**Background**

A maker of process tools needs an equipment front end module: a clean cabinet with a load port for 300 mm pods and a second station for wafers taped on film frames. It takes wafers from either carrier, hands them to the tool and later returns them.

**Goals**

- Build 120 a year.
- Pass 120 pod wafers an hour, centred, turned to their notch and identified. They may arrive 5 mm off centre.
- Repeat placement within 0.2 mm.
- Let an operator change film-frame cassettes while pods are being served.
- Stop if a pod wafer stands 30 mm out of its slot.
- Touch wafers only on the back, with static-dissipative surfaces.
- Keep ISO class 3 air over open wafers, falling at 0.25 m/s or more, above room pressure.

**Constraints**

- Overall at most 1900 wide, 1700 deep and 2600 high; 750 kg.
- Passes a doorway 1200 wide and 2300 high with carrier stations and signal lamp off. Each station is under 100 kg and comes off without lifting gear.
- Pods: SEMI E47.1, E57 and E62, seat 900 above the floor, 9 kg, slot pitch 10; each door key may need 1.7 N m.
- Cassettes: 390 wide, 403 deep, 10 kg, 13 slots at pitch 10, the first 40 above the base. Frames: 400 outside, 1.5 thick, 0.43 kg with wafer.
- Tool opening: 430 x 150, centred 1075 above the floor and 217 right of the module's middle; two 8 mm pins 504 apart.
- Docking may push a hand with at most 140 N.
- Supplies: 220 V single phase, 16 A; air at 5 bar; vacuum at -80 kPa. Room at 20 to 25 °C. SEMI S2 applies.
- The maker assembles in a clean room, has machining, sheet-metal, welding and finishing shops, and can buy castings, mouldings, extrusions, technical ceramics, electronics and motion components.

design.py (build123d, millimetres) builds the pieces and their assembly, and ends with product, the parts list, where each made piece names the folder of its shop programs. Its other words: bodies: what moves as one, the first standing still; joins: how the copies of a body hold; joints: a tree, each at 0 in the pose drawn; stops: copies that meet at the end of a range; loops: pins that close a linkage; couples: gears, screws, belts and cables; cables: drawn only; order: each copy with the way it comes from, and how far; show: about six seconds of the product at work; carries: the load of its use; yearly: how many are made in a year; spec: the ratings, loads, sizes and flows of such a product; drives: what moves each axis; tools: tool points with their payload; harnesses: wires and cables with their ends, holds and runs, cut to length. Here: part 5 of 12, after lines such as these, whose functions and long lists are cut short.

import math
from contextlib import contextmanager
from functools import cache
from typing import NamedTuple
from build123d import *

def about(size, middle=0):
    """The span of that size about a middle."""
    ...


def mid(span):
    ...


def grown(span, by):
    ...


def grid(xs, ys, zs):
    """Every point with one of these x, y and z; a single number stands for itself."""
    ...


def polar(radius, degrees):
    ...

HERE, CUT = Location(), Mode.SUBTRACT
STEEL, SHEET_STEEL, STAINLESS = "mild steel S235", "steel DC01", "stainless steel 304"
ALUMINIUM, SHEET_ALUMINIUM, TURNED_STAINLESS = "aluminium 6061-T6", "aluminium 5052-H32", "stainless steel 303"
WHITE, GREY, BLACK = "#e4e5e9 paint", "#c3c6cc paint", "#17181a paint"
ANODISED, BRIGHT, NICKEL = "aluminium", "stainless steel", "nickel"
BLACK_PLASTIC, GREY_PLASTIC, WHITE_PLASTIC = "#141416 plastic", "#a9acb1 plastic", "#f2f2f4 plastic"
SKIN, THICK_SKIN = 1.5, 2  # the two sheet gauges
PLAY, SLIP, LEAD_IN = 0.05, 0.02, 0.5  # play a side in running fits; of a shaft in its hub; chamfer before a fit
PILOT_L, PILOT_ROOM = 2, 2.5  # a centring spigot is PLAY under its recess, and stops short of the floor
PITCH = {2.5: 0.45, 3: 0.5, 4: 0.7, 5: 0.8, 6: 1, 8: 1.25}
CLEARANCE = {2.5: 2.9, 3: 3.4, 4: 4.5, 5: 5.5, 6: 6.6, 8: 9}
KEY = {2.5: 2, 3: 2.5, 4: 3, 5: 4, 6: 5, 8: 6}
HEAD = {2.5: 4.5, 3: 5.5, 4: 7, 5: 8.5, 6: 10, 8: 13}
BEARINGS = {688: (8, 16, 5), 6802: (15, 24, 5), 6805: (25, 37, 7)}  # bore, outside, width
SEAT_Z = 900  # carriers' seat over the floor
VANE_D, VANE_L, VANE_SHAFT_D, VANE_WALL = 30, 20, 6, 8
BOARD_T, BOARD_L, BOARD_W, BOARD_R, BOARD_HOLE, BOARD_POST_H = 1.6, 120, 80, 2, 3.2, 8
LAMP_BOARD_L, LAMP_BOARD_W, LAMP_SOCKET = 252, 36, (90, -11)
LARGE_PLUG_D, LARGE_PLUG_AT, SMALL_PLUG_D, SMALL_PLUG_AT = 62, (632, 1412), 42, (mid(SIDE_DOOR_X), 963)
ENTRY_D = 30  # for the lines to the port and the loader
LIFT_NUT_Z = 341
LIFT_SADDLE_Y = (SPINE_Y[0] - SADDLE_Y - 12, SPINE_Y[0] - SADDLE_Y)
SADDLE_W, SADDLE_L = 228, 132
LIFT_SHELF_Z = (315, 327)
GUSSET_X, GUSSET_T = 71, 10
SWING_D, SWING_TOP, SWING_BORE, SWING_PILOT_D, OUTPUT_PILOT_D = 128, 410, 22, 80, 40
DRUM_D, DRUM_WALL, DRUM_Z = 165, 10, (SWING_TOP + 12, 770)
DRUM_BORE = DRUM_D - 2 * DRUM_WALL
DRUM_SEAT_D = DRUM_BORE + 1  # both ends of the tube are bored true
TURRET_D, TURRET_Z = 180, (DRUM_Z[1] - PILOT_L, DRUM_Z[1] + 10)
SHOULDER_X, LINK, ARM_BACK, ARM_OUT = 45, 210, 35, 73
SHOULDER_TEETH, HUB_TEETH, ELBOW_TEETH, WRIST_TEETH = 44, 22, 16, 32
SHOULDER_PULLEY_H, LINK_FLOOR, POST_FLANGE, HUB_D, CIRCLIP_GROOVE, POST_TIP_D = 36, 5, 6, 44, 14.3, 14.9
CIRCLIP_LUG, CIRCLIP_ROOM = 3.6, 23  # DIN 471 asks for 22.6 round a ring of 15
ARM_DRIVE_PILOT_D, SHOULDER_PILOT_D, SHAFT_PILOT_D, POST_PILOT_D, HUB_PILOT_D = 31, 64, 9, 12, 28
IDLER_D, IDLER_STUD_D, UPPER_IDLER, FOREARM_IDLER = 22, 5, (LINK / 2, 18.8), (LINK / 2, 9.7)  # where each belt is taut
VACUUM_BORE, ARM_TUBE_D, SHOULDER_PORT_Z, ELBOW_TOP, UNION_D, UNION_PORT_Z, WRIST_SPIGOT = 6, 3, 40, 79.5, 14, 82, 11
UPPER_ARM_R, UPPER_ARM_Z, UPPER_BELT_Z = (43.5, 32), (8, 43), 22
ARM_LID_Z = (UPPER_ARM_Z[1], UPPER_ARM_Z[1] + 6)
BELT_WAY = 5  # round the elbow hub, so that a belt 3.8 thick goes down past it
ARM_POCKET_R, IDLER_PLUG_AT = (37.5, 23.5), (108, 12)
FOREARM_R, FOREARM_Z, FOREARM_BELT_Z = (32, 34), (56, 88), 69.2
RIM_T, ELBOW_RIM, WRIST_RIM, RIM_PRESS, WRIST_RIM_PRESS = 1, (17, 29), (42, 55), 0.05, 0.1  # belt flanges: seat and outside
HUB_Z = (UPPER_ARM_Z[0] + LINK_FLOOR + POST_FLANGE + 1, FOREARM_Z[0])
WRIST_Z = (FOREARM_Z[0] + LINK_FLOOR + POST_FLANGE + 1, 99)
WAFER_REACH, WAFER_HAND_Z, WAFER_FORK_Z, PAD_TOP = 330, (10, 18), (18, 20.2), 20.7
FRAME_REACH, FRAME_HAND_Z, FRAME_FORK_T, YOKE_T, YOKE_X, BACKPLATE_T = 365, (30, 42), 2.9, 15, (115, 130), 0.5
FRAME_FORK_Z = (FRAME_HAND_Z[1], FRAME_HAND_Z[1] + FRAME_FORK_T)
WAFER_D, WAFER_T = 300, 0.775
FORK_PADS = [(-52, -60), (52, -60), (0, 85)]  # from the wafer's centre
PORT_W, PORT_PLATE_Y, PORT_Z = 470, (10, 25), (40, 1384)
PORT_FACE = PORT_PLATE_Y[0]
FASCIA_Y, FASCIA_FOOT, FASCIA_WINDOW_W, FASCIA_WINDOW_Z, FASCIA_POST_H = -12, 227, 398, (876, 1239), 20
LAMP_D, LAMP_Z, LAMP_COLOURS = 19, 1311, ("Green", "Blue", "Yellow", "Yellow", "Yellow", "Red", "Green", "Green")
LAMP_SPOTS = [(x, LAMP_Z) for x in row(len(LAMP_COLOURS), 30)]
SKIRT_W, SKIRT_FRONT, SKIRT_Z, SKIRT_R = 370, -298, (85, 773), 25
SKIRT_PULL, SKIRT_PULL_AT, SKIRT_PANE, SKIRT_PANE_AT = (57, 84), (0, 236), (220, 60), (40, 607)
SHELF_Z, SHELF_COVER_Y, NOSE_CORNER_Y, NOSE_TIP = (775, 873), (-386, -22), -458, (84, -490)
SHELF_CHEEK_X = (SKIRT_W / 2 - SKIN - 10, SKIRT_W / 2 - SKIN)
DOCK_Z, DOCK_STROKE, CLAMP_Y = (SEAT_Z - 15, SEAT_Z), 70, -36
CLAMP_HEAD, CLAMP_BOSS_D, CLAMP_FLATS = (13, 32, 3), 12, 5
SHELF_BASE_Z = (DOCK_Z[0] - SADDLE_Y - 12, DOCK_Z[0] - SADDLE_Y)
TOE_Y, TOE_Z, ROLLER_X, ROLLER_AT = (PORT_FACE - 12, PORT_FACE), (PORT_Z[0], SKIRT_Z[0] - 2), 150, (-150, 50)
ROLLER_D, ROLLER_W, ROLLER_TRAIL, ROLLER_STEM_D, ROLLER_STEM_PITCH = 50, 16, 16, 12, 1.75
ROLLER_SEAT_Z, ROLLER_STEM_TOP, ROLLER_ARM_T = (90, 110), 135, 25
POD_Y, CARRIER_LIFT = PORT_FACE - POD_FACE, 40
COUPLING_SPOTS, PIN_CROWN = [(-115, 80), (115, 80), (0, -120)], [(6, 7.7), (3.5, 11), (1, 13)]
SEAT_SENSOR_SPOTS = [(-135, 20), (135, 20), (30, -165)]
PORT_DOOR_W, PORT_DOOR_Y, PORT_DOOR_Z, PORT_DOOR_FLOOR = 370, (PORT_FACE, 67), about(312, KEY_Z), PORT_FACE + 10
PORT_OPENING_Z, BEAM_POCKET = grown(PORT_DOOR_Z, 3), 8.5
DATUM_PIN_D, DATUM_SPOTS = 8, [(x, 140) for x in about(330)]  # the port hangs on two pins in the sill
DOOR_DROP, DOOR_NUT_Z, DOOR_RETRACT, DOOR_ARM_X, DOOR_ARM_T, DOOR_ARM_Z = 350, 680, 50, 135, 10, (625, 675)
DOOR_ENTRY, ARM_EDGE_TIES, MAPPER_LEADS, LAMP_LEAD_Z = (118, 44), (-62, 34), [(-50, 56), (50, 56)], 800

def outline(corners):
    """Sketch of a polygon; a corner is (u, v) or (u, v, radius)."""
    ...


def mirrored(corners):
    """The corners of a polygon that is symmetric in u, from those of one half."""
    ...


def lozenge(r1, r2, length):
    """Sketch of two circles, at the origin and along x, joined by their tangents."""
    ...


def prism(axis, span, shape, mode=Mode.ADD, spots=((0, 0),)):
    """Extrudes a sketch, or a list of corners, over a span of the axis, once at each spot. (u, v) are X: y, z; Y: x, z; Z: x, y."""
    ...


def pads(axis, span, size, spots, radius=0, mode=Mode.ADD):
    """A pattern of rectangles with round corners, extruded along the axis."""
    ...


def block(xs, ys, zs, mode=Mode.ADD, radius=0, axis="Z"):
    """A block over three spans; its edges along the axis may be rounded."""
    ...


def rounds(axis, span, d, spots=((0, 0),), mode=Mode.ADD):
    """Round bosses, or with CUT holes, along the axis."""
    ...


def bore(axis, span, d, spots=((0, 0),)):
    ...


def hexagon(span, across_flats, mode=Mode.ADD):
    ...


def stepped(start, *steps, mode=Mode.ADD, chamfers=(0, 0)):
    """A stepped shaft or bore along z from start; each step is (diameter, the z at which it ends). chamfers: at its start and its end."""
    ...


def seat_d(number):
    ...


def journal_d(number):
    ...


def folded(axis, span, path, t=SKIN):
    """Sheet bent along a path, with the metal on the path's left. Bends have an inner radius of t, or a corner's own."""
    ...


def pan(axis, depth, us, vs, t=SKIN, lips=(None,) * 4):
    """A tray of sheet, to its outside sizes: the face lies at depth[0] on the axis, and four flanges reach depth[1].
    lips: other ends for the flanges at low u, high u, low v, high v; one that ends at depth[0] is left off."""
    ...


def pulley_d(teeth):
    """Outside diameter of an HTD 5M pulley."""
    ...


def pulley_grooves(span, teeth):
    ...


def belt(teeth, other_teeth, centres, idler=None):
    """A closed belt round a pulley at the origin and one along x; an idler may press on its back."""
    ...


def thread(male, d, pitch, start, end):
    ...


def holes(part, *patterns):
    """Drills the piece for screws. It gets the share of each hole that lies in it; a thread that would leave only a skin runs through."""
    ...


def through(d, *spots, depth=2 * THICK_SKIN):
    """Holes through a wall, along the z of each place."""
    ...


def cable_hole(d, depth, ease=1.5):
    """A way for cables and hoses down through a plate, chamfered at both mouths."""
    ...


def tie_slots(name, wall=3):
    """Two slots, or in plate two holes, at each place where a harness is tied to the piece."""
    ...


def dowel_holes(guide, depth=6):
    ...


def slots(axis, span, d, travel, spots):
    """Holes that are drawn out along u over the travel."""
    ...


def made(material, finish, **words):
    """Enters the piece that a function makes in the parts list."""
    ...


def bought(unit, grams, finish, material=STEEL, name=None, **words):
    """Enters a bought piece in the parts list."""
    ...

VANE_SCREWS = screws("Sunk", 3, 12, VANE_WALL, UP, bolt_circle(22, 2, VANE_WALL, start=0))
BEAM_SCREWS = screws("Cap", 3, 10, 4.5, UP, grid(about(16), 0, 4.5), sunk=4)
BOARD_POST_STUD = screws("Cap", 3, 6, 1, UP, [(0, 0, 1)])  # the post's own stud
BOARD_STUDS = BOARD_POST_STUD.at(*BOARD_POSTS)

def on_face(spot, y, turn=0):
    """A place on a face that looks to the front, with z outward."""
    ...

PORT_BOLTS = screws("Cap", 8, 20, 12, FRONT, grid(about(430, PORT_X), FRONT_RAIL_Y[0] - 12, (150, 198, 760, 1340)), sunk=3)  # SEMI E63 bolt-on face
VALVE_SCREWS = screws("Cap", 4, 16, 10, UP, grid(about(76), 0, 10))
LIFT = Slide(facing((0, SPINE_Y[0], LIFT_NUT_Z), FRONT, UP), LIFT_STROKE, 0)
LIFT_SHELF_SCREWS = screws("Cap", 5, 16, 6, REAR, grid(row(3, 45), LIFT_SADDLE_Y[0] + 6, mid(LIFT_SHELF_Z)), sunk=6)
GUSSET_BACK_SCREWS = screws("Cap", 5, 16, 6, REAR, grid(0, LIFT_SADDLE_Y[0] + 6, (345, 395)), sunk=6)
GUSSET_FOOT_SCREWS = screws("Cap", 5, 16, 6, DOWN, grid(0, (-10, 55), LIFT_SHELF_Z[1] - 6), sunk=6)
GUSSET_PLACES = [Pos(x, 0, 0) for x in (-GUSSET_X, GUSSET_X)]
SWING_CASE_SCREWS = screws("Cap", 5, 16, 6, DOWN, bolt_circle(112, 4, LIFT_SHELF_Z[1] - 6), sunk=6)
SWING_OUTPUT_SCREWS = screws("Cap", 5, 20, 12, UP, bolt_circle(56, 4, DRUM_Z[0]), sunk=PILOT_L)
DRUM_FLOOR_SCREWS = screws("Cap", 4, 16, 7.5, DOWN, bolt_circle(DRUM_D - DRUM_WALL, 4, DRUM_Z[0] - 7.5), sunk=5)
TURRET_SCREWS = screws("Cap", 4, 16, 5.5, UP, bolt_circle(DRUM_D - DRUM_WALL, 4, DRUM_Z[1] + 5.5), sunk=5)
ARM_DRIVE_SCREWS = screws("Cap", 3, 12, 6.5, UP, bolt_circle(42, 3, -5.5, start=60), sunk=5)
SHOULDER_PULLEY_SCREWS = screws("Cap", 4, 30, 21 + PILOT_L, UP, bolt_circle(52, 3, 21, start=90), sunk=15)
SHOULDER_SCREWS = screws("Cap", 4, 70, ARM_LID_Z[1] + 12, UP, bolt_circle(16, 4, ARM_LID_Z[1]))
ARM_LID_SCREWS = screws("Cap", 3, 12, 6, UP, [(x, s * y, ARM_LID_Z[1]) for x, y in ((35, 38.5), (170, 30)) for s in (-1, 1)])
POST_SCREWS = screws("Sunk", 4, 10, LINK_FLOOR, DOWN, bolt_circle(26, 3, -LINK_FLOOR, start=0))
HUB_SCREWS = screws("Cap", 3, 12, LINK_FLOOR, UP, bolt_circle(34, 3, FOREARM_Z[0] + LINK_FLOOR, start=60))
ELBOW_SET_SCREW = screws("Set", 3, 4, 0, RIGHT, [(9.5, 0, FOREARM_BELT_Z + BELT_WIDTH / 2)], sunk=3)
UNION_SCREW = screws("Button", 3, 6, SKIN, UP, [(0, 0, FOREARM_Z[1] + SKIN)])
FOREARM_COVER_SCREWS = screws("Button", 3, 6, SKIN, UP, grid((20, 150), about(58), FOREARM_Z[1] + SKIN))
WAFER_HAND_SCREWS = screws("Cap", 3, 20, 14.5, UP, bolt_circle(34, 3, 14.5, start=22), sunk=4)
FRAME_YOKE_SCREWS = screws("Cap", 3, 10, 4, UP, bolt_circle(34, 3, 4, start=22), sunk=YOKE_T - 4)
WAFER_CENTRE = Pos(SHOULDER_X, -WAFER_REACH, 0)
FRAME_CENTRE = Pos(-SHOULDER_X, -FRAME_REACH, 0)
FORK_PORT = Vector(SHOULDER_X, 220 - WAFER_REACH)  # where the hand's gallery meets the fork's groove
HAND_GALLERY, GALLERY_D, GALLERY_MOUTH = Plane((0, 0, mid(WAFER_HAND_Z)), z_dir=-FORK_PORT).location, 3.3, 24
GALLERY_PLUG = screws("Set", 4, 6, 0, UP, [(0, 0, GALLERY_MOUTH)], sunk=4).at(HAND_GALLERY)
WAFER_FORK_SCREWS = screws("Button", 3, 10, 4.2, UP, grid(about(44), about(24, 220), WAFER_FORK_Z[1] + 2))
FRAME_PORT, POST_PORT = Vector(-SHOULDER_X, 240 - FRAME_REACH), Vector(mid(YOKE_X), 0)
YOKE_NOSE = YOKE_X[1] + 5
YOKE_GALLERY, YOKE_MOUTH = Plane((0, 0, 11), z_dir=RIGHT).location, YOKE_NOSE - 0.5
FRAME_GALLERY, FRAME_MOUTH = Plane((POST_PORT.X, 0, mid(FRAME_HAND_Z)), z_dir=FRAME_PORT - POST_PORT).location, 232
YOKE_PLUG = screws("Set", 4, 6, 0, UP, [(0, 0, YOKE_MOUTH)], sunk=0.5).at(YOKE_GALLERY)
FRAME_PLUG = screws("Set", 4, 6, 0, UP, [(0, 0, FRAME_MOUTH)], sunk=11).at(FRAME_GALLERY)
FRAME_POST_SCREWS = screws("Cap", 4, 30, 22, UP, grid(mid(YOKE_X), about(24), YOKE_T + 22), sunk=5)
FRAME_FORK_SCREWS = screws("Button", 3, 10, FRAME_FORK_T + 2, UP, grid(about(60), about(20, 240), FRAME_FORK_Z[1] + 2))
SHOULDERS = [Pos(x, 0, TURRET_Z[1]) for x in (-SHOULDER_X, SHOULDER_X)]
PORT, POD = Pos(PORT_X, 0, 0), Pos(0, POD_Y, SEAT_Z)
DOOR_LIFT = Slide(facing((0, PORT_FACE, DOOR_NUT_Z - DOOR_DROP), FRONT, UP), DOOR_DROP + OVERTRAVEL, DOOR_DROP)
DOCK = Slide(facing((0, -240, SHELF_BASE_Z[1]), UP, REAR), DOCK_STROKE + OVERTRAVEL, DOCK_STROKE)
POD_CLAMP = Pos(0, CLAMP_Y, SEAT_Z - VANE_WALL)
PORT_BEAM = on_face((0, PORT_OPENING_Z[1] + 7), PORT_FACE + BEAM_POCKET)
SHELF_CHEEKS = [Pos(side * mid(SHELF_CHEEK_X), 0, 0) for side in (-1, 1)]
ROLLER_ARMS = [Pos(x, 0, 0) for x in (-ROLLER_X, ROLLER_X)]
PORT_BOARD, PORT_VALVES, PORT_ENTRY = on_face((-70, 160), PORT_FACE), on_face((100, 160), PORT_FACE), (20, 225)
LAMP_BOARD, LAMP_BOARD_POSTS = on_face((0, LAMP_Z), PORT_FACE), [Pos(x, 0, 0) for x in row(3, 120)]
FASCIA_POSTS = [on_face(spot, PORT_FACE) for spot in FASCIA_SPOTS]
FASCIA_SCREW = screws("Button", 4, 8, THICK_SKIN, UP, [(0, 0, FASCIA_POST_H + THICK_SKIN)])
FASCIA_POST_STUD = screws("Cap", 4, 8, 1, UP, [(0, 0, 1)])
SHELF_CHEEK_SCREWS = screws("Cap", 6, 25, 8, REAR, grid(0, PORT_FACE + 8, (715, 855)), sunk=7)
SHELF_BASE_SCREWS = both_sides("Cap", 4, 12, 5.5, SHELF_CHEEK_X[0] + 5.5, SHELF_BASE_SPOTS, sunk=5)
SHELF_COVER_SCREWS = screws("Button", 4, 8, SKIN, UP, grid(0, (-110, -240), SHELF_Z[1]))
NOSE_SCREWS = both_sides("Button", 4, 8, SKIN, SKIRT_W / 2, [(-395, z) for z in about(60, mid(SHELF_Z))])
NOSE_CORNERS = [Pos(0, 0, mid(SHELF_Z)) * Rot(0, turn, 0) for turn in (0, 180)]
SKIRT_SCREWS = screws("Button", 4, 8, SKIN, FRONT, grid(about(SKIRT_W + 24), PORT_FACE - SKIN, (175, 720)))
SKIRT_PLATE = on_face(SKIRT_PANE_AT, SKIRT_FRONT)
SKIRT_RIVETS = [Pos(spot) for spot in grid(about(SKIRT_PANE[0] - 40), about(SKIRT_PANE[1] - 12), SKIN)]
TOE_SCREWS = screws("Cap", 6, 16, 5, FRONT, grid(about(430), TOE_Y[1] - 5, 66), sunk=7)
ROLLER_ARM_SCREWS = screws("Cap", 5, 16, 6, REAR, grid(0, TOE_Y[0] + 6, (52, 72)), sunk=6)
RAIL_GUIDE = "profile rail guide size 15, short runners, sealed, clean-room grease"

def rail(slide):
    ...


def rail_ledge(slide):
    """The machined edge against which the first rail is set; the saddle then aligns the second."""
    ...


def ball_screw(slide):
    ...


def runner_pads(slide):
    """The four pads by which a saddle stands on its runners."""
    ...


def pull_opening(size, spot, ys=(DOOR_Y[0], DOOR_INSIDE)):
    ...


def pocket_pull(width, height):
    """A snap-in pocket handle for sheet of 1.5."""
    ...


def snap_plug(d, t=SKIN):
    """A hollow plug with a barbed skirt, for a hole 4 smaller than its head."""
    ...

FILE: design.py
@made(ALUMINIUM, ANODISED)
def make_lift_saddle():
    with BuildPart() as part:
        block(about(SADDLE_W), LIFT_SADDLE_Y, about(SADDLE_L, LIFT_NUT_Z))
        tie_slots("Lift saddle", 12)
        runner_pads(LIFT)
        holes(part, LIFT_SHELF_SCREWS, GUSSET_BACK_SCREWS.at(*GUSSET_PLACES), *LIFT.saddle_screws())
    return part.part


@made(ALUMINIUM, ANODISED)
def make_lift_shelf():
    with BuildPart() as part:
        prism("Z", LIFT_SHELF_Z, mirrored([(80, -70, 40), (80, LIFT_SADDLE_Y[0])]))
        stepped(LIFT_SHELF_Z[1], (SWING_PILOT_D, LIFT_SHELF_Z[1] - PILOT_ROOM), (34, LIFT_SHELF_Z[0]), mode=CUT)
        tie_slots("Lift shelf", 12)
        pads("Z", (LIFT_SHELF_Z[1] - PILOT_ROOM, LIFT_SHELF_Z[1]), (20, 10), [tuple(p.position) for p in tie_places["Lift shelf"]], 4, CUT)  # the tie lies under the drive
        holes(part, LIFT_SHELF_SCREWS, GUSSET_FOOT_SCREWS.at(*GUSSET_PLACES), SWING_CASE_SCREWS)
    return part.part


@made(ALUMINIUM, ANODISED)
def make_lift_gusset():
    y, z = LIFT_SADDLE_Y[0], LIFT_SHELF_Z[1]
    with BuildPart() as part:
        prism("X", about(GUSSET_T), [(y, z), (y, z + 78), (y - 25, z + 78), (-25, z + 18), (-25, z)])
        holes(part, GUSSET_BACK_SCREWS, GUSSET_FOOT_SCREWS)
    return part.part


SWING_DRIVE = "hollow servo actuator 200 V 120 W with strain wave gear 50:1 and cross-roller bearing"
ARM_DRIVE = "hollow servo actuator 200 V 30 W with strain wave gear 50:1 and sealed vacuum bore"


@bought(SWING_DRIVE, 2000, BLACK, threads=SWING_CASE_SCREWS.threads())
def make_swing_drive_case():
    with BuildPart() as part:
        stepped(LIFT_SHELF_Z[1] - PILOT_L, (SWING_PILOT_D - PLAY, LIFT_SHELF_Z[1]), (SWING_D, SWING_TOP - 25), (100, SWING_TOP - 5), chamfers=(LEAD_IN, 0))
        stepped(LIFT_SHELF_Z[0], (SWING_BORE, SWING_TOP - 25), (70 + 2 * PLAY, SWING_TOP), mode=CUT)
        holes(part, SWING_CASE_SCREWS)
    return part.part


@bought(SWING_DRIVE, 500, BRIGHT, threads=SWING_OUTPUT_SCREWS.threads())
def make_swing_drive_output():
    with BuildPart() as part:
        stepped(SWING_TOP - 24.9, (70, SWING_TOP), (OUTPUT_PILOT_D - PLAY, SWING_TOP + PILOT_L), chamfers=(0, LEAD_IN))
        bore("Z", (SWING_TOP - 25, SWING_TOP + PILOT_L), SWING_BORE)
        holes(part, SWING_OUTPUT_SCREWS)
    return part.part


@made(ALUMINIUM, ANODISED)
def make_drum_floor():
    with BuildPart() as part:
        stepped(SWING_TOP, (DRUM_D, DRUM_Z[0]), (DRUM_SEAT_D - PLAY, DRUM_Z[0] + PILOT_L))
        stepped(SWING_TOP, (OUTPUT_PILOT_D, SWING_TOP + PILOT_ROOM), (SWING_BORE, DRUM_Z[0] + PILOT_L), mode=CUT)
        holes(part, SWING_OUTPUT_SCREWS, DRUM_FLOOR_SCREWS)
    return part.part


@made(ALUMINIUM, ANODISED)
def make_drum():
    with BuildPart() as part:
        rounds("Z", DRUM_Z, DRUM_D)
        stepped(DRUM_Z[0], (DRUM_SEAT_D, DRUM_Z[0] + PILOT_ROOM), (DRUM_BORE, DRUM_Z[1] - PILOT_ROOM), (DRUM_SEAT_D, DRUM_Z[1]), mode=CUT)
        holes(part, DRUM_FLOOR_SCREWS, TURRET_SCREWS)
    return part.part


@made(ALUMINIUM, ANODISED)
def make_turret():
    shoulders = grid(about(2 * SHOULDER_X), 0, 0)
    with BuildPart() as part:
        stepped(TURRET_Z[0], (DRUM_SEAT_D - PLAY, DRUM_Z[1]), (TURRET_D, TURRET_Z[1]))
        bore("Z", TURRET_Z, ARM_DRIVE_PILOT_D, shoulders)
        bore("Z", (TURRET_Z[1] - PILOT_L, TURRET_Z[1]), SHOULDER_PILOT_D, shoulders)
        holes(part, TURRET_SCREWS, ARM_DRIVE_SCREWS.at(*SHOULDERS), SHOULDER_PULLEY_SCREWS.at(*SHOULDERS))
    return part.part


@bought(ARM_DRIVE, 680, BLACK, threads=ARM_DRIVE_SCREWS.threads())
def make_arm_drive_case():
    with BuildPart() as part:
        stepped(PILOT_L - 12, (ARM_DRIVE_PILOT_D - PLAY, -12), (50, -55), (44, -122), chamfers=(LEAD_IN, 0))
        stepped(PILOT_L - 12, (26 + 2 * PLAY, -32), (VACUUM_BORE, -122), mode=CUT)
        holes(part, ARM_DRIVE_SCREWS)
    return part.part


@bought(ARM_DRIVE, 90, BRIGHT, threads=SHOULDER_SCREWS.threads())
def make_arm_drive_output():
    with BuildPart() as part:
        rounds("Z", (-31.9, -12), 26)
        bore("Z", (-32, -12), VACUUM_BORE)
        holes(part, SHOULDER_SCREWS)
    return part.part


def bearing_seats(span, number, beyond=(0, 0)):
    """A bore with a bearing's seat at each end of the span; the seats run on so far beyond it."""
    _, outside, width = BEARINGS[number]
    stepped(span[0] - beyond[0], (seat_d(number), span[0] + width), (outside - 3, span[1] - width), (seat_d(number), span[1] + beyond[1]), mode=CUT, chamfers=(LEAD_IN, LEAD_IN))


@made(ALUMINIUM, ANODISED)
def make_shoulder_pulley():
    """Stands still on the turret, and houses the shoulder's two 6805 bearings."""
    with BuildPart() as part:
        stepped(-PILOT_L, (SHOULDER_PILOT_D - PLAY, 1), (pulley_d(SHOULDER_TEETH), UPPER_BELT_Z + 11), (63, SHOULDER_PULLEY_H), chamfers=(LEAD_IN, 0))
        pulley_grooves((UPPER_BELT_Z - 0.5, UPPER_BELT_Z + 11), SHOULDER_TEETH)
        bearing_seats((0, SHOULDER_PULLEY_H), 6805, beyond=(PILOT_L, 0))
        holes(part, SHOULDER_PULLEY_SCREWS)
    return part.part


@made(TURNED_STAINLESS, BRIGHT)
def make_shoulder_shaft():
    with BuildPart() as part:
        stepped(-12, (24, 0), (journal_d(6805), SHOULDER_PULLEY_H), (28, SHOULDER_PULLEY_H + 1), (40, ARM_LID_Z[0]),
                (SHAFT_PILOT_D - PLAY, ARM_LID_Z[0] + PILOT_L), chamfers=(LEAD_IN, LEAD_IN))
        bore("Z", (-12, SHOULDER_PORT_Z + 1.6), VACUUM_BORE)
        bore("X", (0, 20), ARM_TUBE_D, [(0, SHOULDER_PORT_Z)])
        holes(part, SHOULDER_SCREWS)
    return part.part


@made(ALUMINIUM, ANODISED)
def make_upper_arm():
    floor = UPPER_ARM_Z[0] + LINK_FLOOR
    with BuildPart() as part:
        prism("Z", UPPER_ARM_Z, lozenge(*UPPER_ARM_R, LINK))
        prism("Z", (floor, UPPER_ARM_Z[1]), lozenge(*ARM_POCKET_R, LINK), CUT)
        bore("Z", (floor, UPPER_ARM_Z[1]), HUB_D + 2 * BELT_WAY, [(LINK, 0)])
        bore("Z", UPPER_ARM_Z, 71)
        bore("Z", UPPER_ARM_Z, POST_PILOT_D, [(LINK, 0)])
        bore("Z", UPPER_ARM_Z, IDLER_STUD_D, [UPPER_IDLER])
        holes(part, ARM_LID_SCREWS, POST_SCREWS.at(Pos(LINK, 0, floor)))
    return part.part


@made(ALUMINIUM, ANODISED)
def make_upper_arm_lid():
    """It ties the arm to the shoulder's shaft, with a spigot in each end of the arm's pocket. It stays on while the belt is tensioned through the plug's hole."""
    (under, top), r = ARM_LID_Z, ARM_POCKET_R[0]
    spigot = (under - PILOT_L, under)
    with BuildPart() as part:
        rounds("Z", spigot, 2 * r - PLAY)
        block((-r, -0.6 * r), about(2 * r), spigot, Mode.INTERSECT)
        prism("Z", ARM_LID_Z, lozenge(*UPPER_ARM_R, LINK))
        rounds("Z", spigot, HUB_D + 2 * BELT_WAY - PLAY, [(LINK, 0)])
        bore("Z", ARM_LID_Z, SHAFT_PILOT_D)
        bore("Z", (spigot[0], top), HUB_D + 2, [(LINK, 0)])
        bore("Z", ARM_LID_Z, SMALL_PLUG_D - 4, [IDLER_PLUG_AT])
        bore("Z", (under, top - SKIN), SMALL_PLUG_D - 1, [IDLER_PLUG_AT])
        holes(part, ARM_LID_SCREWS, SHOULDER_SCREWS)
    return part.part


def arm_post(part, groove, *steps):
    """A flanged post for two 6802 bearings and their circlip. Vacuum enters its flange, and rises in its bore."""
    stepped(-PILOT_L, (POST_PILOT_D - PLAY, 0), (34, POST_FLANGE), (17.5, POST_FLANGE + 1), (journal_d(6802), groove), (CIRCLIP_GROOVE, groove + 1.1), *steps, chamfers=(LEAD_IN, LEAD_IN))
    bore("Z", (POST_FLANGE / 2 - 1.6, steps[-1][1]), VACUUM_BORE)
    bore("X", (-17, 0), ARM_TUBE_D, [(0, POST_FLANGE / 2)])
    holes(part, POST_SCREWS)


@made(TURNED_STAINLESS, BRIGHT)
def make_elbow_post():
    foot = UPPER_ARM_Z[0] + LINK_FLOOR
    neck = (WRIST_Z[0] - foot, ELBOW_TOP - foot)
    with BuildPart() as part:
        arm_post(part, HUB_Z[1] - foot, (POST_TIP_D, neck[0]), (12 - SLIP, neck[1]))
        block((5.5, 7), about(12), neck, CUT)  # flat for the pulley's set screw
    return part.part


@bought("rotary vacuum elbow with a sealed stem of 6, for tube of 3", 6, "brass", "brass C360", threads=UNION_SCREW.threads())
def make_rotary_union():
    with BuildPart() as part:
        stepped(ELBOW_TOP - 8, (VACUUM_BORE - 2 * PLAY, ELBOW_TOP + 0.3), (UNION_D, FOREARM_Z[1]), chamfers=(LEAD_IN, 0))
        bore("Z", (ELBOW_TOP - 8, UNION_PORT_Z - 1), 3)
        bore("X", (2, UNION_D / 2), 2, [(0, UNION_PORT_Z)])
        block((0, 4), about(2), (UNION_PORT_Z - 1.8, UNION_PORT_Z - 0.5), CUT)
        bore("Z", (FOREARM_Z[1] - 5.3, FOREARM_Z[1]), UNION_SCREW.d)
    return part.part


@made(ALUMINIUM, ANODISED)
def make_elbow_hub():
    """The upper belt turns it, and it carries the forearm."""
    with BuildPart() as part:
        stepped(HUB_Z[0], (pulley_d(HUB_TEETH), HUB_Z[0] + 18), (HUB_D, HUB_Z[1]), (HUB_PILOT_D - PLAY, HUB_Z[1] + PILOT_L), chamfers=(0, LEAD_IN))
        pulley_grooves((HUB_Z[0], HUB_Z[0] + 12), HUB_TEETH)
        bearing_seats(HUB_Z, 6802, beyond=(0, PILOT_L))
        holes(part, HUB_SCREWS)
    return part.part


@made(ALUMINIUM, ANODISED)
def make_elbow_pulley():
    """Fixed on the upper arm's post, inside the forearm."""
    zs = (WRIST_Z[0], ELBOW_TOP)
    with BuildPart() as part:
        stepped(zs[0], (ELBOW_RIM[0], zs[0] + RIM_T), (pulley_d(ELBOW_TEETH), zs[1] - RIM_T), (ELBOW_RIM[0], zs[1]))
        pulley_grooves(zs, ELBOW_TEETH)
        bore("Z", zs, 12)
        holes(part, ELBOW_SET_SCREW)
    return part.part


@made(ALUMINIUM, ANODISED)
def make_forearm():
    floor = FOREARM_Z[0] + LINK_FLOOR
    with BuildPart() as part:
        prism("Z", FOREARM_Z, lozenge(*FOREARM_R, LINK))
        prism("Z", (floor, FOREARM_Z[1]), lozenge(25, 25, LINK), CUT)
        bore("Z", (floor, FOREARM_Z[1]), 58, [(LINK, 0)])
        block((LINK - 45, LINK), about(57), (floor, FOREARM_Z[1]), CUT, radius=8)
        bore("Z", FOREARM_Z, HUB_PILOT_D)
        bore("Z", FOREARM_Z, POST_PILOT_D, [(LINK, 0)])
        bore("Z", FOREARM_Z, IDLER_STUD_D, [FOREARM_IDLER])
        holes(part, HUB_SCREWS, FOREARM_COVER_SCREWS, POST_SCREWS.at(Pos(LINK, 0, floor)))
    return part.part


@made(SHEET_ALUMINIUM, ANODISED)
def make_forearm_cover():
    zs = (FOREARM_Z[1], FOREARM_Z[1] + SKIN)
    with BuildPart() as part:
        prism("Z", zs, lozenge(*FOREARM_R, LINK))
        bore("Z", zs, HUB_D + 2, [(LINK, 0)])
        holes(part, FOREARM_COVER_SCREWS, UNION_SCREW)
    return part.part


@made(TURNED_STAINLESS, BRIGHT)
def make_wrist_post():
    top = WRIST_Z[1] - FOREARM_Z[0] - LINK_FLOOR
    with BuildPart() as part:
        arm_post(part, top, (POST_TIP_D, top + WRIST_SPIGOT))
    return part.part


@made(ALUMINIUM, ANODISED)
def make_wrist_pulley():
    zs = (WRIST_Z[0] - WRIST_Z[1], 0)
    with BuildPart() as part:
        stepped(zs[0], (WRIST_RIM[0], zs[0] + RIM_T), (pulley_d(WRIST_TEETH), zs[0] + 11), (HUB_D, 0))
        pulley_grooves((zs[0], zs[0] + 11), WRIST_TEETH)
        bearing_seats(zs, 6802)
        holes(part, FRAME_YOKE_SCREWS)
    return part.part


def ring(inside, outside, length):
    with BuildPart() as part:
        rounds("Z", (0, length), outside)
        bore("Z", (0, length), inside)
    return part.part


@made(ALUMINIUM, ANODISED)
def make_elbow_flange():
    """One on each end of the elbow pulley keeps the forearm's belt on it."""
    return ring(ELBOW_RIM[0] - RIM_PRESS, ELBOW_RIM[1], RIM_T)


@made(ALUMINIUM, ANODISED)
def make_wrist_flange():
    """Carries the belt's lower edge; the belt goes on from above."""
    return ring(WRIST_RIM[0] - WRIST_RIM_PRESS, WRIST_RIM[1], RIM_T)


def bearing_sleeve(number, span):
    """Stands between a hub's two inner rings. It takes the force of pressing past the balls, and is matched to set their preload."""
    inside, _, width = BEARINGS[number]
    return ring(inside + 0.2, inside + 2.6, span[1] - span[0] - 2 * width)


@made(TURNED_STAINLESS, BRIGHT)
def make_shoulder_sleeve():
    return bearing_sleeve(6805, (0, SHOULDER_PULLEY_H))


@made(TURNED_STAINLESS, BRIGHT)
def make_elbow_sleeve():
    return bearing_sleeve(6802, HUB_Z)


@made(TURNED_STAINLESS, BRIGHT)
def make_wrist_sleeve():
    return bearing_sleeve(6802, WRIST_Z)


@bought("circlip DIN 471 15x1", 0.7, BRIGHT, "spring steel", flexible=True)
def make_circlip():
    with BuildPart() as part:
        rounds("Z", (0, 1), CIRCLIP_GROOVE + 2 * CIRCLIP_LUG)
        block((0, CIRCLIP_ROOM), about(10), (0, 1), Mode.INTERSECT)
        rounds("Z", (0, 1), 17.8, [(-0.45, 0)])
        bore("Z", (0, 1), CIRCLIP_GROOVE)
        bore("Z", (0, 1), 1.7, [polar(9, angle) for angle in about(39)])
        block((0, CIRCLIP_ROOM), about(2), (0, 1), CUT)
    return part.part


@bought("belt idler 22 x 12 on two sealed bearings, with eccentric bush and clamping stud M5", 24, BRIGHT, STAINLESS,
        threads=[thread(True, IDLER_STUD_D, PITCH[IDLER_STUD_D], (0, 0, 0), (0, 0, -LINK_FLOOR))])
def make_belt_idler():
    """A box spanner turns its eccentric from above, and a key through that clamps it."""
    with BuildPart() as part:
        stepped(-LINK_FLOOR, (IDLER_STUD_D, 0), (13, 7), (IDLER_D, 19), (HEAD[IDLER_STUD_D], 26), chamfers=(LEAD_IN, LEAD_IN))
        hexagon((19, 22.5), 13)
        hexagon((23, 26), KEY[IDLER_STUD_D], CUT)
    return part.part


@bought("timing belt HTD 590-5M-9", 21, "black rubber", "rubber PU")
def make_upper_belt():
    return belt(SHOULDER_TEETH, HUB_TEETH, LINK, UPPER_IDLER)


@bought("timing belt HTD 545-5M-9", 19, "black rubber", "rubber PU")
def make_forearm_belt():
    return belt(ELBOW_TEETH, WRIST_TEETH, LINK, FOREARM_IDLER)


SEAL_Z, SEAL_SEAT_D, SEAL_CORD = (WAFER_HAND_Z[0] - 2, WAFER_HAND_Z[0]), 17.4, 1.5


@made(ALUMINIUM, ANODISED)
def make_hand_spacer():
    with BuildPart() as part:
        rounds("Z", (0, WAFER_HAND_Z[0]), HUB_D)
        stepped(0, (CIRCLIP_ROOM, 3), (15.3, SEAL_Z[0]), (SEAL_SEAT_D, SEAL_Z[1]), mode=CUT)
        holes(part, WAFER_HAND_SCREWS)
    return part.part


@bought("O-ring 14.5 x 1.5, ISO 3601", 0.2, "black rubber", "rubber FKM")
def make_wrist_seal():
    """Stretched over the post; the spacer's seat squeezes it by a sixth."""
    with BuildPart() as part:
        with Locations((0, 0, mid(SEAL_Z))):
            Torus((POST_TIP_D + SEAL_SEAT_D) / 4, SEAL_CORD / 2)
    return part.part


@made(ALUMINIUM, ANODISED)
def make_wafer_hand():
    left, right = about(64, SHOULDER_X)
    with BuildPart() as part:
        prism("Z", WAFER_HAND_Z, [(-24, 24, 15), (-24, -24, 15), (left, -80, 15), (left, -130), (right, -130), (right, -60, 15), (24, 24, 15)])
        bore("Z", (WAFER_HAND_Z[0], WAFER_HAND_Z[1] - 2), 15.3)  # the wrist post ends in this chamber
        bore("Z", (mid(WAFER_HAND_Z) - 1.8, WAFER_HAND_Z[1]), CLEARANCE[3], [tuple(FORK_PORT)])
        with Locations(HAND_GALLERY * Pos(0, 0, -FORK_PORT.length)):
            Cylinder(GALLERY_D / 2, FORK_PORT.length + GALLERY_MOUTH, align=(Align.CENTER, Align.CENTER, Align.MIN), mode=CUT)
        holes(part, WAFER_HAND_SCREWS, WAFER_FORK_SCREWS.at(WAFER_CENTRE), GALLERY_PLUG)
    return part.part


FORK_OUTLINE = mirrored([(32, 240), (32, 130, 30), (65, 70, 30), (65, -75, 8), (39, -75, 8), (39, 45, 30)])
BACKPLATE_Z = (WAFER_FORK_Z[0], WAFER_FORK_Z[0] + BACKPLATE_T)


@made("ceramic Al2O3", "#efe9dc plastic")
def make_wafer_fork():
    """Drawn about the wafer's centre. A groove in its underside leads vacuum to the pads, and a track printed on its top leads their charge to the clamp."""
    zs = (BACKPLATE_Z[1], WAFER_FORK_Z[1])
    with BuildPart() as part:
        prism("Z", zs, FORK_OUTLINE)
        prism("Z", (zs[0], zs[0] + 0.7), mirrored([(2, 223), (2, 62), (54, 62), (54, -63), (50, -63), (50, 58)]), CUT)
        bore("Z", zs, 2, FORK_PADS)
        holes(part, WAFER_FORK_SCREWS)
    return part.part


@made("ceramic Al2O3", "#efe9dc plastic")
def make_fork_backplate():
    with BuildPart() as part:
        prism("Z", BACKPLATE_Z, FORK_OUTLINE)
        bore("Z", BACKPLATE_Z, 3, [(0, 220)])
        holes(part, WAFER_FORK_SCREWS)
    return part.part


@made(STAINLESS, BRIGHT)
def make_fork_clamp():
    with BuildPart() as part:
        block(about(60), about(38, 220), (WAFER_FORK_Z[1], WAFER_FORK_Z[1] + 2), radius=3)
        holes(part, WAFER_FORK_SCREWS)
    return part.part


@made("PEEK ESD", BLACK_PLASTIC)
def make_fork_pad():
    with BuildPart() as part:
        rounds("Z", (0, PAD_TOP - WAFER_FORK_Z[1]), 16)
        bore("Z", (0, 1), 11)
    return part.part


@bought("silicon wafer 300 mm", 128, "#5b6273 paint", "crystal silicon", prop=True)
def make_wafer():
    with BuildPart() as part:
        rounds("Z", (0, WAFER_T), WAFER_D)
        prism("Z", (0, WAFER_T), [(0, WAFER_D / 2 - 1), (2, WAFER_D / 2 + 1), (-2, WAFER_D / 2 + 1)], CUT)  # SEMI M1 notch
    return part.part


YOKE_SEAL_Z = (1.4, 3.2)  # the wrist's circlip keeps the seal in


@made(ALUMINIUM, ANODISED)
def make_frame_yoke():
    """Leads the upper hand and its vacuum out round the wafer on the lower one."""
    with BuildPart() as part:
        prism("Z", (0, YOKE_T), [(-24, -24, 20), (YOKE_NOSE, -20), (YOKE_NOSE, 20), (-24, 24, 20)])
        block((-24, -10), about(48), (WAFER_HAND_Z[0] - 2, YOKE_T), CUT)  # the lower hand passes over it
        stepped(0, (CIRCLIP_ROOM, YOKE_SEAL_Z[0]), (SEAL_SEAT_D, YOKE_SEAL_Z[1]), (15.3, YOKE_T - 2), mode=CUT)
        bore("Z", (YOKE_GALLERY.position.Z, YOKE_T), CLEARANCE[3], [tuple(POST_PORT)])
        through(GALLERY_D, YOKE_GALLERY * Pos(0, 0, YOKE_MOUTH / 2), depth=YOKE_MOUTH / 2)
        holes(part, FRAME_YOKE_SCREWS, FRAME_POST_SCREWS, YOKE_PLUG)
    return part.part


@made(ALUMINIUM, ANODISED)
def make_frame_hand_post():
    with BuildPart() as part:
        block(YOKE_X, about(40), (YOKE_T, FRAME_HAND_Z[0]))
        bore("Z", (YOKE_T, FRAME_HAND_Z[0]), CLEARANCE[3], [tuple(POST_PORT)])
        holes(part, FRAME_POST_SCREWS)
    return part.part


@made(ALUMINIUM, ANODISED)
def make_frame_hand():
    left, right = about(80, -SHOULDER_X)
    with BuildPart() as part:
        prism("Z", FRAME_HAND_Z, [(YOKE_X[1], 20), (100, 20, 20), (left, -105, 20), (left, -143), (right, -143), (YOKE_X[1], -20)])
        bore("Z", (FRAME_HAND_Z[0], mid(FRAME_HAND_Z) + 2), CLEARANCE[3], [tuple(POST_PORT)])
        bore("Z", (mid(FRAME_HAND_Z) - 2, FRAME_HAND_Z[1]), CLEARANCE[3], [tuple(FRAME_PORT)])
        through(GALLERY_D, FRAME_GALLERY * Pos(0, 0, FRAME_MOUTH / 2), depth=FRAME_MOUTH / 2)
        holes(part, FRAME_POST_SCREWS, FRAME_FORK_SCREWS.at(FRAME_CENTRE), FRAME_PLUG)
    return part.part


FRAME_PADS = [(s * 158, y) for s in (-1, 1) for y in (-100, 100)]  # under the steel ring of a 300 mm film frame
FRAME_FORK_OUTLINE = mirrored([(45, 260, 5), (170, 150, 30), (170, -115, 8), (142, -115, 8), (115, 90, 40), (50, 160, 40)])


@made("ceramic Al2O3", "#efe9dc plastic")
def make_frame_fork():
    """Drawn about the film frame's centre. A groove leads vacuum to its four pads: they pull with 30 N, which holds a frame to 16 m/s2.
    A track printed on its top leads their charge to the clamp."""
    zs = (FRAME_FORK_Z[0] + BACKPLATE_T, FRAME_FORK_Z[1])
    with BuildPart() as part:
        prism("Z", zs, FRAME_FORK_OUTLINE)
        prism("Z", (zs[0], zs[0] + 0.7), mirrored([(2, 243), (160, 127), (160, -103), (156, -103), (156, 125), (2, 238)]), CUT)
        bore("Z", zs, 2, FRAME_PADS)
        holes(part, FRAME_FORK_SCREWS)
    return part.part


@made("ceramic Al2O3", "#efe9dc plastic")
def make_frame_backplate():
    zs = (FRAME_FORK_Z[0], FRAME_FORK_Z[0] + BACKPLATE_T)
    with BuildPart() as part:
        prism("Z", zs, FRAME_FORK_OUTLINE)
        bore("Z", zs, 3, [(0, FRAME_REACH + FRAME_PORT.Y)])
        holes(part, FRAME_FORK_SCREWS)
    return part.part


@made(STAINLESS, BRIGHT)
def make_frame_fork_clamp():
    with BuildPart() as part:
        block(about(76), about(36, FRAME_REACH + FRAME_PORT.Y), (FRAME_FORK_Z[1], FRAME_FORK_Z[1] + 2), radius=3)
        holes(part, FRAME_FORK_SCREWS)
    return part.part

# ---- Pod port ----

@made("aluminium tooling plate", "#d9dbdf paint")
def make_port_plate():
    with BuildPart() as part:
        block(about(PORT_W), PORT_PLATE_Y, PORT_Z)
        block(about(PORT_DOOR_W + 6), PORT_PLATE_Y, PORT_OPENING_Z, CUT, radius=11, axis="Y")
        pads("Y", (PORT_FACE, PORT_FACE + BEAM_POCKET), (30, 56), [(0, PORT_OPENING_Z[1])], 6, CUT)  # for the beam sensor
        bore("Y", PORT_PLATE_Y, DATUM_PIN_D + 2 * PLAY, DATUM_SPOTS[:1])
        slots("Y", PORT_PLATE_Y, DATUM_PIN_D + 2 * PLAY, about(4), DATUM_SPOTS[1:])
        dowel_holes(DOOR_LIFT, 12)
        slot = grown((DOOR_ARM_Z[0] - DOOR_DROP - 12, DOOR_ARM_Z[1]), 8)  # the door's lines run under an arm
        pads("Y", PORT_PLATE_Y, (DOOR_ARM_T + 8, slot[1] - slot[0]), [(x, mid(slot)) for x in (-DOOR_ARM_X, DOOR_ARM_X)], 6, CUT)
        add(on_face(PORT_ENTRY, PORT_FACE) * cable_hole(ENTRY_D, PORT_PLATE_Y[1] - PORT_FACE), mode=CUT)
        tie_slots("Port plate", 15)
        through(16, *[p * Pos(0, 0, PORT_BOLTS.sunk) for p in PORT_BOLTS.seen_from(PORT).places], depth=PORT_BOLTS.sunk)  # spot faces
        holes(part, BEAM_SCREWS.at(PORT_BEAM), PORT_BOLTS.seen_from(PORT), *DOOR_LIFT.base_screws(), SHELF_CHEEK_SCREWS.at(*SHELF_CHEEKS), SKIRT_SCREWS, TOE_SCREWS,
              FASCIA_POST_STUD.at(*FASCIA_POSTS), BOARD_STUDS.at(PORT_BOARD), VALVE_SCREWS.at(PORT_VALVES), BOARD_POST_STUD.at(*LAMP_BOARD_POSTS).at(LAMP_BOARD))
    return part.part


@made(SHEET_ALUMINIUM, WHITE)
def make_port_fascia():
    ys = (FASCIA_Y, FASCIA_Y + THICK_SKIN)
    with BuildPart() as part:
        pan("Y", (FASCIA_Y, PORT_FACE), about(PORT_W), (FASCIA_FOOT, PORT_Z[1]), THICK_SKIN, lips=(None, None, FASCIA_Y, None))
        block(about(FASCIA_WINDOW_W), ys, FASCIA_WINDOW_Z, CUT)
        block(about(SKIRT_W + 3), ys, (FASCIA_FOOT, FASCIA_WINDOW_Z[0]), CUT)
        bore("Y", ys, LAMP_D - 4, LAMP_SPOTS)
        holes(part, FASCIA_SCREW.at(*FASCIA_POSTS))
    return part.part


@bought("hexagon spacer M4x20, male-female", 7, "brass", "brass C360", threads=[thread(True, 4, 0.7, (0, 0, 0), (0, 0, -7)), *FASCIA_SCREW.threads()])
def make_fascia_post():
    with BuildPart() as part:
        hexagon((0, FASCIA_POST_H), 7)
        rounds("Z", (-7, 0), 4)
        holes(part, FASCIA_SCREW)
    return part.part


@bought("snap-in lens 19, green", 1, "#52ad22 plastic", "PC")
@bought("snap-in lens 19, blue", 1, "#16409a plastic", "PC", name="Blue lens")
@bought("snap-in lens 19, yellow", 1, "#e6dc1c plastic", "PC", name="Yellow lens")
@bought("snap-in lens 19, red", 1, "#cc1016 plastic", "PC", name="Red lens")
def make_green_lens():
    return snap_plug(LAMP_D, THICK_SKIN)


@made("FR4", "#1d6b3a plastic")
def make_lamp_board():
    """Eight LEDs behind the lenses."""
    with BuildPart() as part:
        block(about(LAMP_BOARD_L), about(LAMP_BOARD_W), (0, BOARD_T), radius=BOARD_R)
        bore("Z", (0, BOARD_T), BOARD_HOLE, [tuple(p.position) for p in LAMP_BOARD_POSTS])
    return part.part


@made(SHEET_ALUMINIUM, WHITE)
def make_port_skirt():
    x, r, y = SKIRT_W / 2, SKIRT_R - SKIN, PORT_FACE - SKIN
    with BuildPart() as part:
        folded("Z", SKIRT_Z, [(-x - 20, y), (-x, y), (-x, SKIRT_FRONT, r), (x, SKIRT_FRONT, r), (x, y), (x + 20, y)])
        pull_opening(SKIRT_PULL[::-1], SKIRT_PULL_AT, (SKIRT_FRONT, SKIRT_FRONT + SKIN))
        through(3, *[SKIRT_PLATE * p for p in SKIRT_RIVETS])
        holes(part, SKIRT_SCREWS)
    return part.part


@bought("snap-in pocket handle 57 x 84", 14, "#6f7276 plastic", "ABS")
def make_skirt_pull():
    return pocket_pull(*SKIRT_PULL)


@made(SHEET_ALUMINIUM, "#3b3e42 paint")
def make_skirt_plate():
    with BuildPart() as part:
        pads("Z", (0, SKIN), SKIRT_PANE, [(0, 0)], 8)
        through(3, *SKIRT_RIVETS)
    return part.part


@made(ALUMINIUM, ANODISED)
def make_toe_bar():
    with BuildPart() as part:
        block(about(PORT_W), TOE_Y, TOE_Z)
        pads("Y", (TOE_Y[0], TOE_Y[0] + TOE_SCREWS.sunk), (12, 22), [(p.position.X, p.position.Z + 2) for p in TOE_SCREWS.places], 5.5, CUT)
        holes(part, TOE_SCREWS, ROLLER_ARM_SCREWS.at(*ROLLER_ARMS))
    return part.part


ROLLER_STEM_Y = ROLLER_AT[0] + ROLLER_TRAIL
ROLLER_BAR_SPOTS = [(x, 0) for x in about(2 * ROLLER_X)]


def stem_threads(spots):
    return [thread(False, ROLLER_STEM_D, ROLLER_STEM_PITCH, *grid(*spot, ROLLER_SEAT_Z)) for spot in spots]


@made(ALUMINIUM, BLACK, threads=stem_threads([(0, ROLLER_STEM_Y)]))
def make_roller_arm():
    (low, high), root, tip = ROLLER_SEAT_Z, TOE_Y[0], ROLLER_STEM_Y - 14
    with BuildPart() as part:
        prism("X", about(ROLLER_ARM_T), [(root, TOE_Z[0] + 2), (root, high), (tip, high), (tip, low), (root - 65, low, 15), (root - 20, TOE_Z[0] + 2, 8)])
        bore("Z", ROLLER_SEAT_Z, ROLLER_STEM_D, [(0, ROLLER_STEM_Y)])
        holes(part, ROLLER_ARM_SCREWS)
    return part.part


@bought("swivel castor 50 x 16 for 50 kg, with a jacking stem M12x45", 165, BLACK,
        threads=[thread(True, ROLLER_STEM_D, ROLLER_STEM_PITCH, *grid(0, 0, (ROLLER_SEAT_Z[0], ROLLER_STEM_TOP)))])
def make_port_roller():
    """Port and loader are wheeled up on these. A key in each stem screws it down by 25, give or take 8, until the module meets its datum pins;
    once that is bolted on, the stem is screwed back tight against its collar, as drawn."""
    axle, crown = (-ROLLER_TRAIL, ROLLER_AT[1]), ROLLER_SEAT_Z[0] - 11
    with BuildPart() as part:
        prism("X", about(ROLLER_W + 7), [(14, crown), (-14, crown), (axle[0] - 8, axle[1] - 7, 5), (axle[0] + 8, axle[1] - 7, 5)])
        block(about(ROLLER_W + 1), about(2 * ROLLER_D), (0, crown), CUT)
        stepped(crown, (38, crown + 5), (20, ROLLER_SEAT_Z[0]), (ROLLER_STEM_D, ROLLER_STEM_TOP), chamfers=(0, 1))
        hexagon((ROLLER_STEM_TOP - 6, ROLLER_STEM_TOP), 6, CUT)
        rounds("X", about(ROLLER_W + 9), 6, [axle])
        rounds("X", about(ROLLER_W), ROLLER_D, [axle])
        fillet(part.edges().filter_by(GeomType.CIRCLE).group_by(SortBy.RADIUS)[-1], 3)
    return part.part


@made(ALUMINIUM, BLACK)
def make_left_shelf_cheek():
    top, bottom, place = SHELF_Z[1] - SKIN, SHELF_Z[0] + 2, SHELF_CHEEKS[0]
    with BuildPart() as part:
        prism("X", about(10), [(PORT_FACE, top), (-440, top), (-440, bottom), (-160, bottom, 20), (-20, 700), (PORT_FACE, 700)])
        block((-5, -3.5), (-440, PORT_FACE), (top - 2, top), CUT)  # clears the cover's bend
        pads("X", about(10), (30, 20), [(PORT_FACE, LAMP_LEAD_Z)], 5, CUT)
        holes(part, SHELF_CHEEK_SCREWS, SHELF_COVER_SCREWS, SHELF_BASE_SCREWS.seen_from(place), NOSE_SCREWS.seen_from(place))
    return part.part


def mirror_image(piece):
    with BuildPart() as part:
        add(piece)
        mirror(about=Plane.YZ, mode=Mode.REPLACE)
    return part.part


@made(ALUMINIUM, BLACK)
def make_right_shelf_cheek():
    return mirror_image(make_left_shelf_cheek())


@made(ALUMINIUM, ANODISED)
def make_shelf_base():
    with BuildPart() as part:
        block(about(2 * SHELF_CHEEK_X[0]), (-370, -30), SHELF_BASE_Z)
        block(about(70), (-123, 0), SHELF_BASE_Z, CUT, radius=10)  # the dock plate's leads
        rail_ledge(DOCK)
        tie_slots("Shelf base", 12)
        holes(part, SHELF_BASE_SCREWS, *DOCK.base_screws())
    return part.part


@made(SHEET_ALUMINIUM, WHITE)
def make_shelf_cover():
    x, (bottom, top) = SKIRT_W / 2, SHELF_Z
    with BuildPart() as part:
        folded("Y", SHELF_COVER_Y, [(x, bottom), (x, top), (-x, top), (-x, bottom)])
        prism("Z", (top - SKIN, top), mirrored([(116, -318), (116, -98), (20, -98), (20, 0)]), CUT)  # under the dock plate
        holes(part, SHELF_COVER_SCREWS.at(*SHELF_CHEEKS))
    return part.part


NOSE_PATH = [NOSE_TIP, (SKIRT_W / 2, NOSE_CORNER_Y), (SKIRT_W / 2, SHELF_COVER_Y[0] - 1)]


@made(SHEET_ALUMINIUM, WHITE)
def make_nose_corner():
    with BuildPart() as part:
        folded("Z", about(SHELF_Z[1] - SHELF_Z[0]), NOSE_PATH)
        holes(part, NOSE_SCREWS.seen_from(NOSE_CORNERS[0]))
    return part.part


@made(SHEET_ALUMINIUM, WHITE)
def make_nose_plate():
    x, y = NOSE_TIP
    with BuildPart() as part:
        block(about(2 * x - 3), (y, y + SKIN), SHELF_Z)
        pads("Y", (y, y + SKIN), (98, 42), [(0, mid(SHELF_Z))], 3, CUT)
    return part.part


def nose_lid(rear):
    with BuildPart() as part:
        with BuildSketch():
            add(outline(mirrored([*NOSE_PATH[:2], (SKIRT_W / 2, rear + SKIN)])))
            offset(amount=-SKIN, kind=Kind.INTERSECTION)
            fillet(vertices(), SKIN)
        extrude(amount=SKIN)
    return part.part


@made(SHEET_ALUMINIUM, WHITE)
def make_nose_top():
    return nose_lid(SHELF_COVER_Y[0] - 1)


@made(SHEET_ALUMINIUM, WHITE)
def make_nose_floor():
    return nose_lid(SKIRT_FRONT - 1)


@bought("membrane key pad 24 V, load and unload", 18, WHITE_PLASTIC, "PC")
def make_access_keys():
    with BuildPart() as part:
        block(about(114), about(58), (-2, 0), radius=3)
        pads("Z", (0, 0.6), (30, 18), [(x, 0) for x in about(42)], 3)
    return part.part


@bought(RAIL_GUIDE, 300, BRIGHT)
def make_dock_rail():
    return rail(DOCK)


@bought("ball screw 16x16, 72 stroke", 210, BRIGHT)
def make_dock_screw():
    return ball_screw(DOCK)


@made(ALUMINIUM, ANODISED)
def make_dock_plate():
    x = SKIRT_W / 2
    with BuildPart() as part:
        prism("Z", DOCK_Z, mirrored([(x, PORT_FACE - 4, 5), (x, -290, 30), (120, -385, 30)]))
        bore("Z", (DOCK_Z[0], SEAT_Z - VANE_WALL), VANE_D + 1, [(0, CLAMP_Y)])
        bore("Z", DOCK_Z, CLAMP_BOSS_D + 1, [(0, CLAMP_Y)])
        bore("Z", DOCK_Z, 8, [(u, POD_Y + v) for u, v in COUPLING_SPOTS + SEAT_SENSOR_SPOTS])  # M8
        bore("Z", (DOCK_Z[0], SEAT_Z - 6), 16, [(u, POD_Y + v) for u, v in SEAT_SENSOR_SPOTS])
        holes(part, VANE_SCREWS.at(POD_CLAMP), *DOCK.saddle_screws())
    return part.part
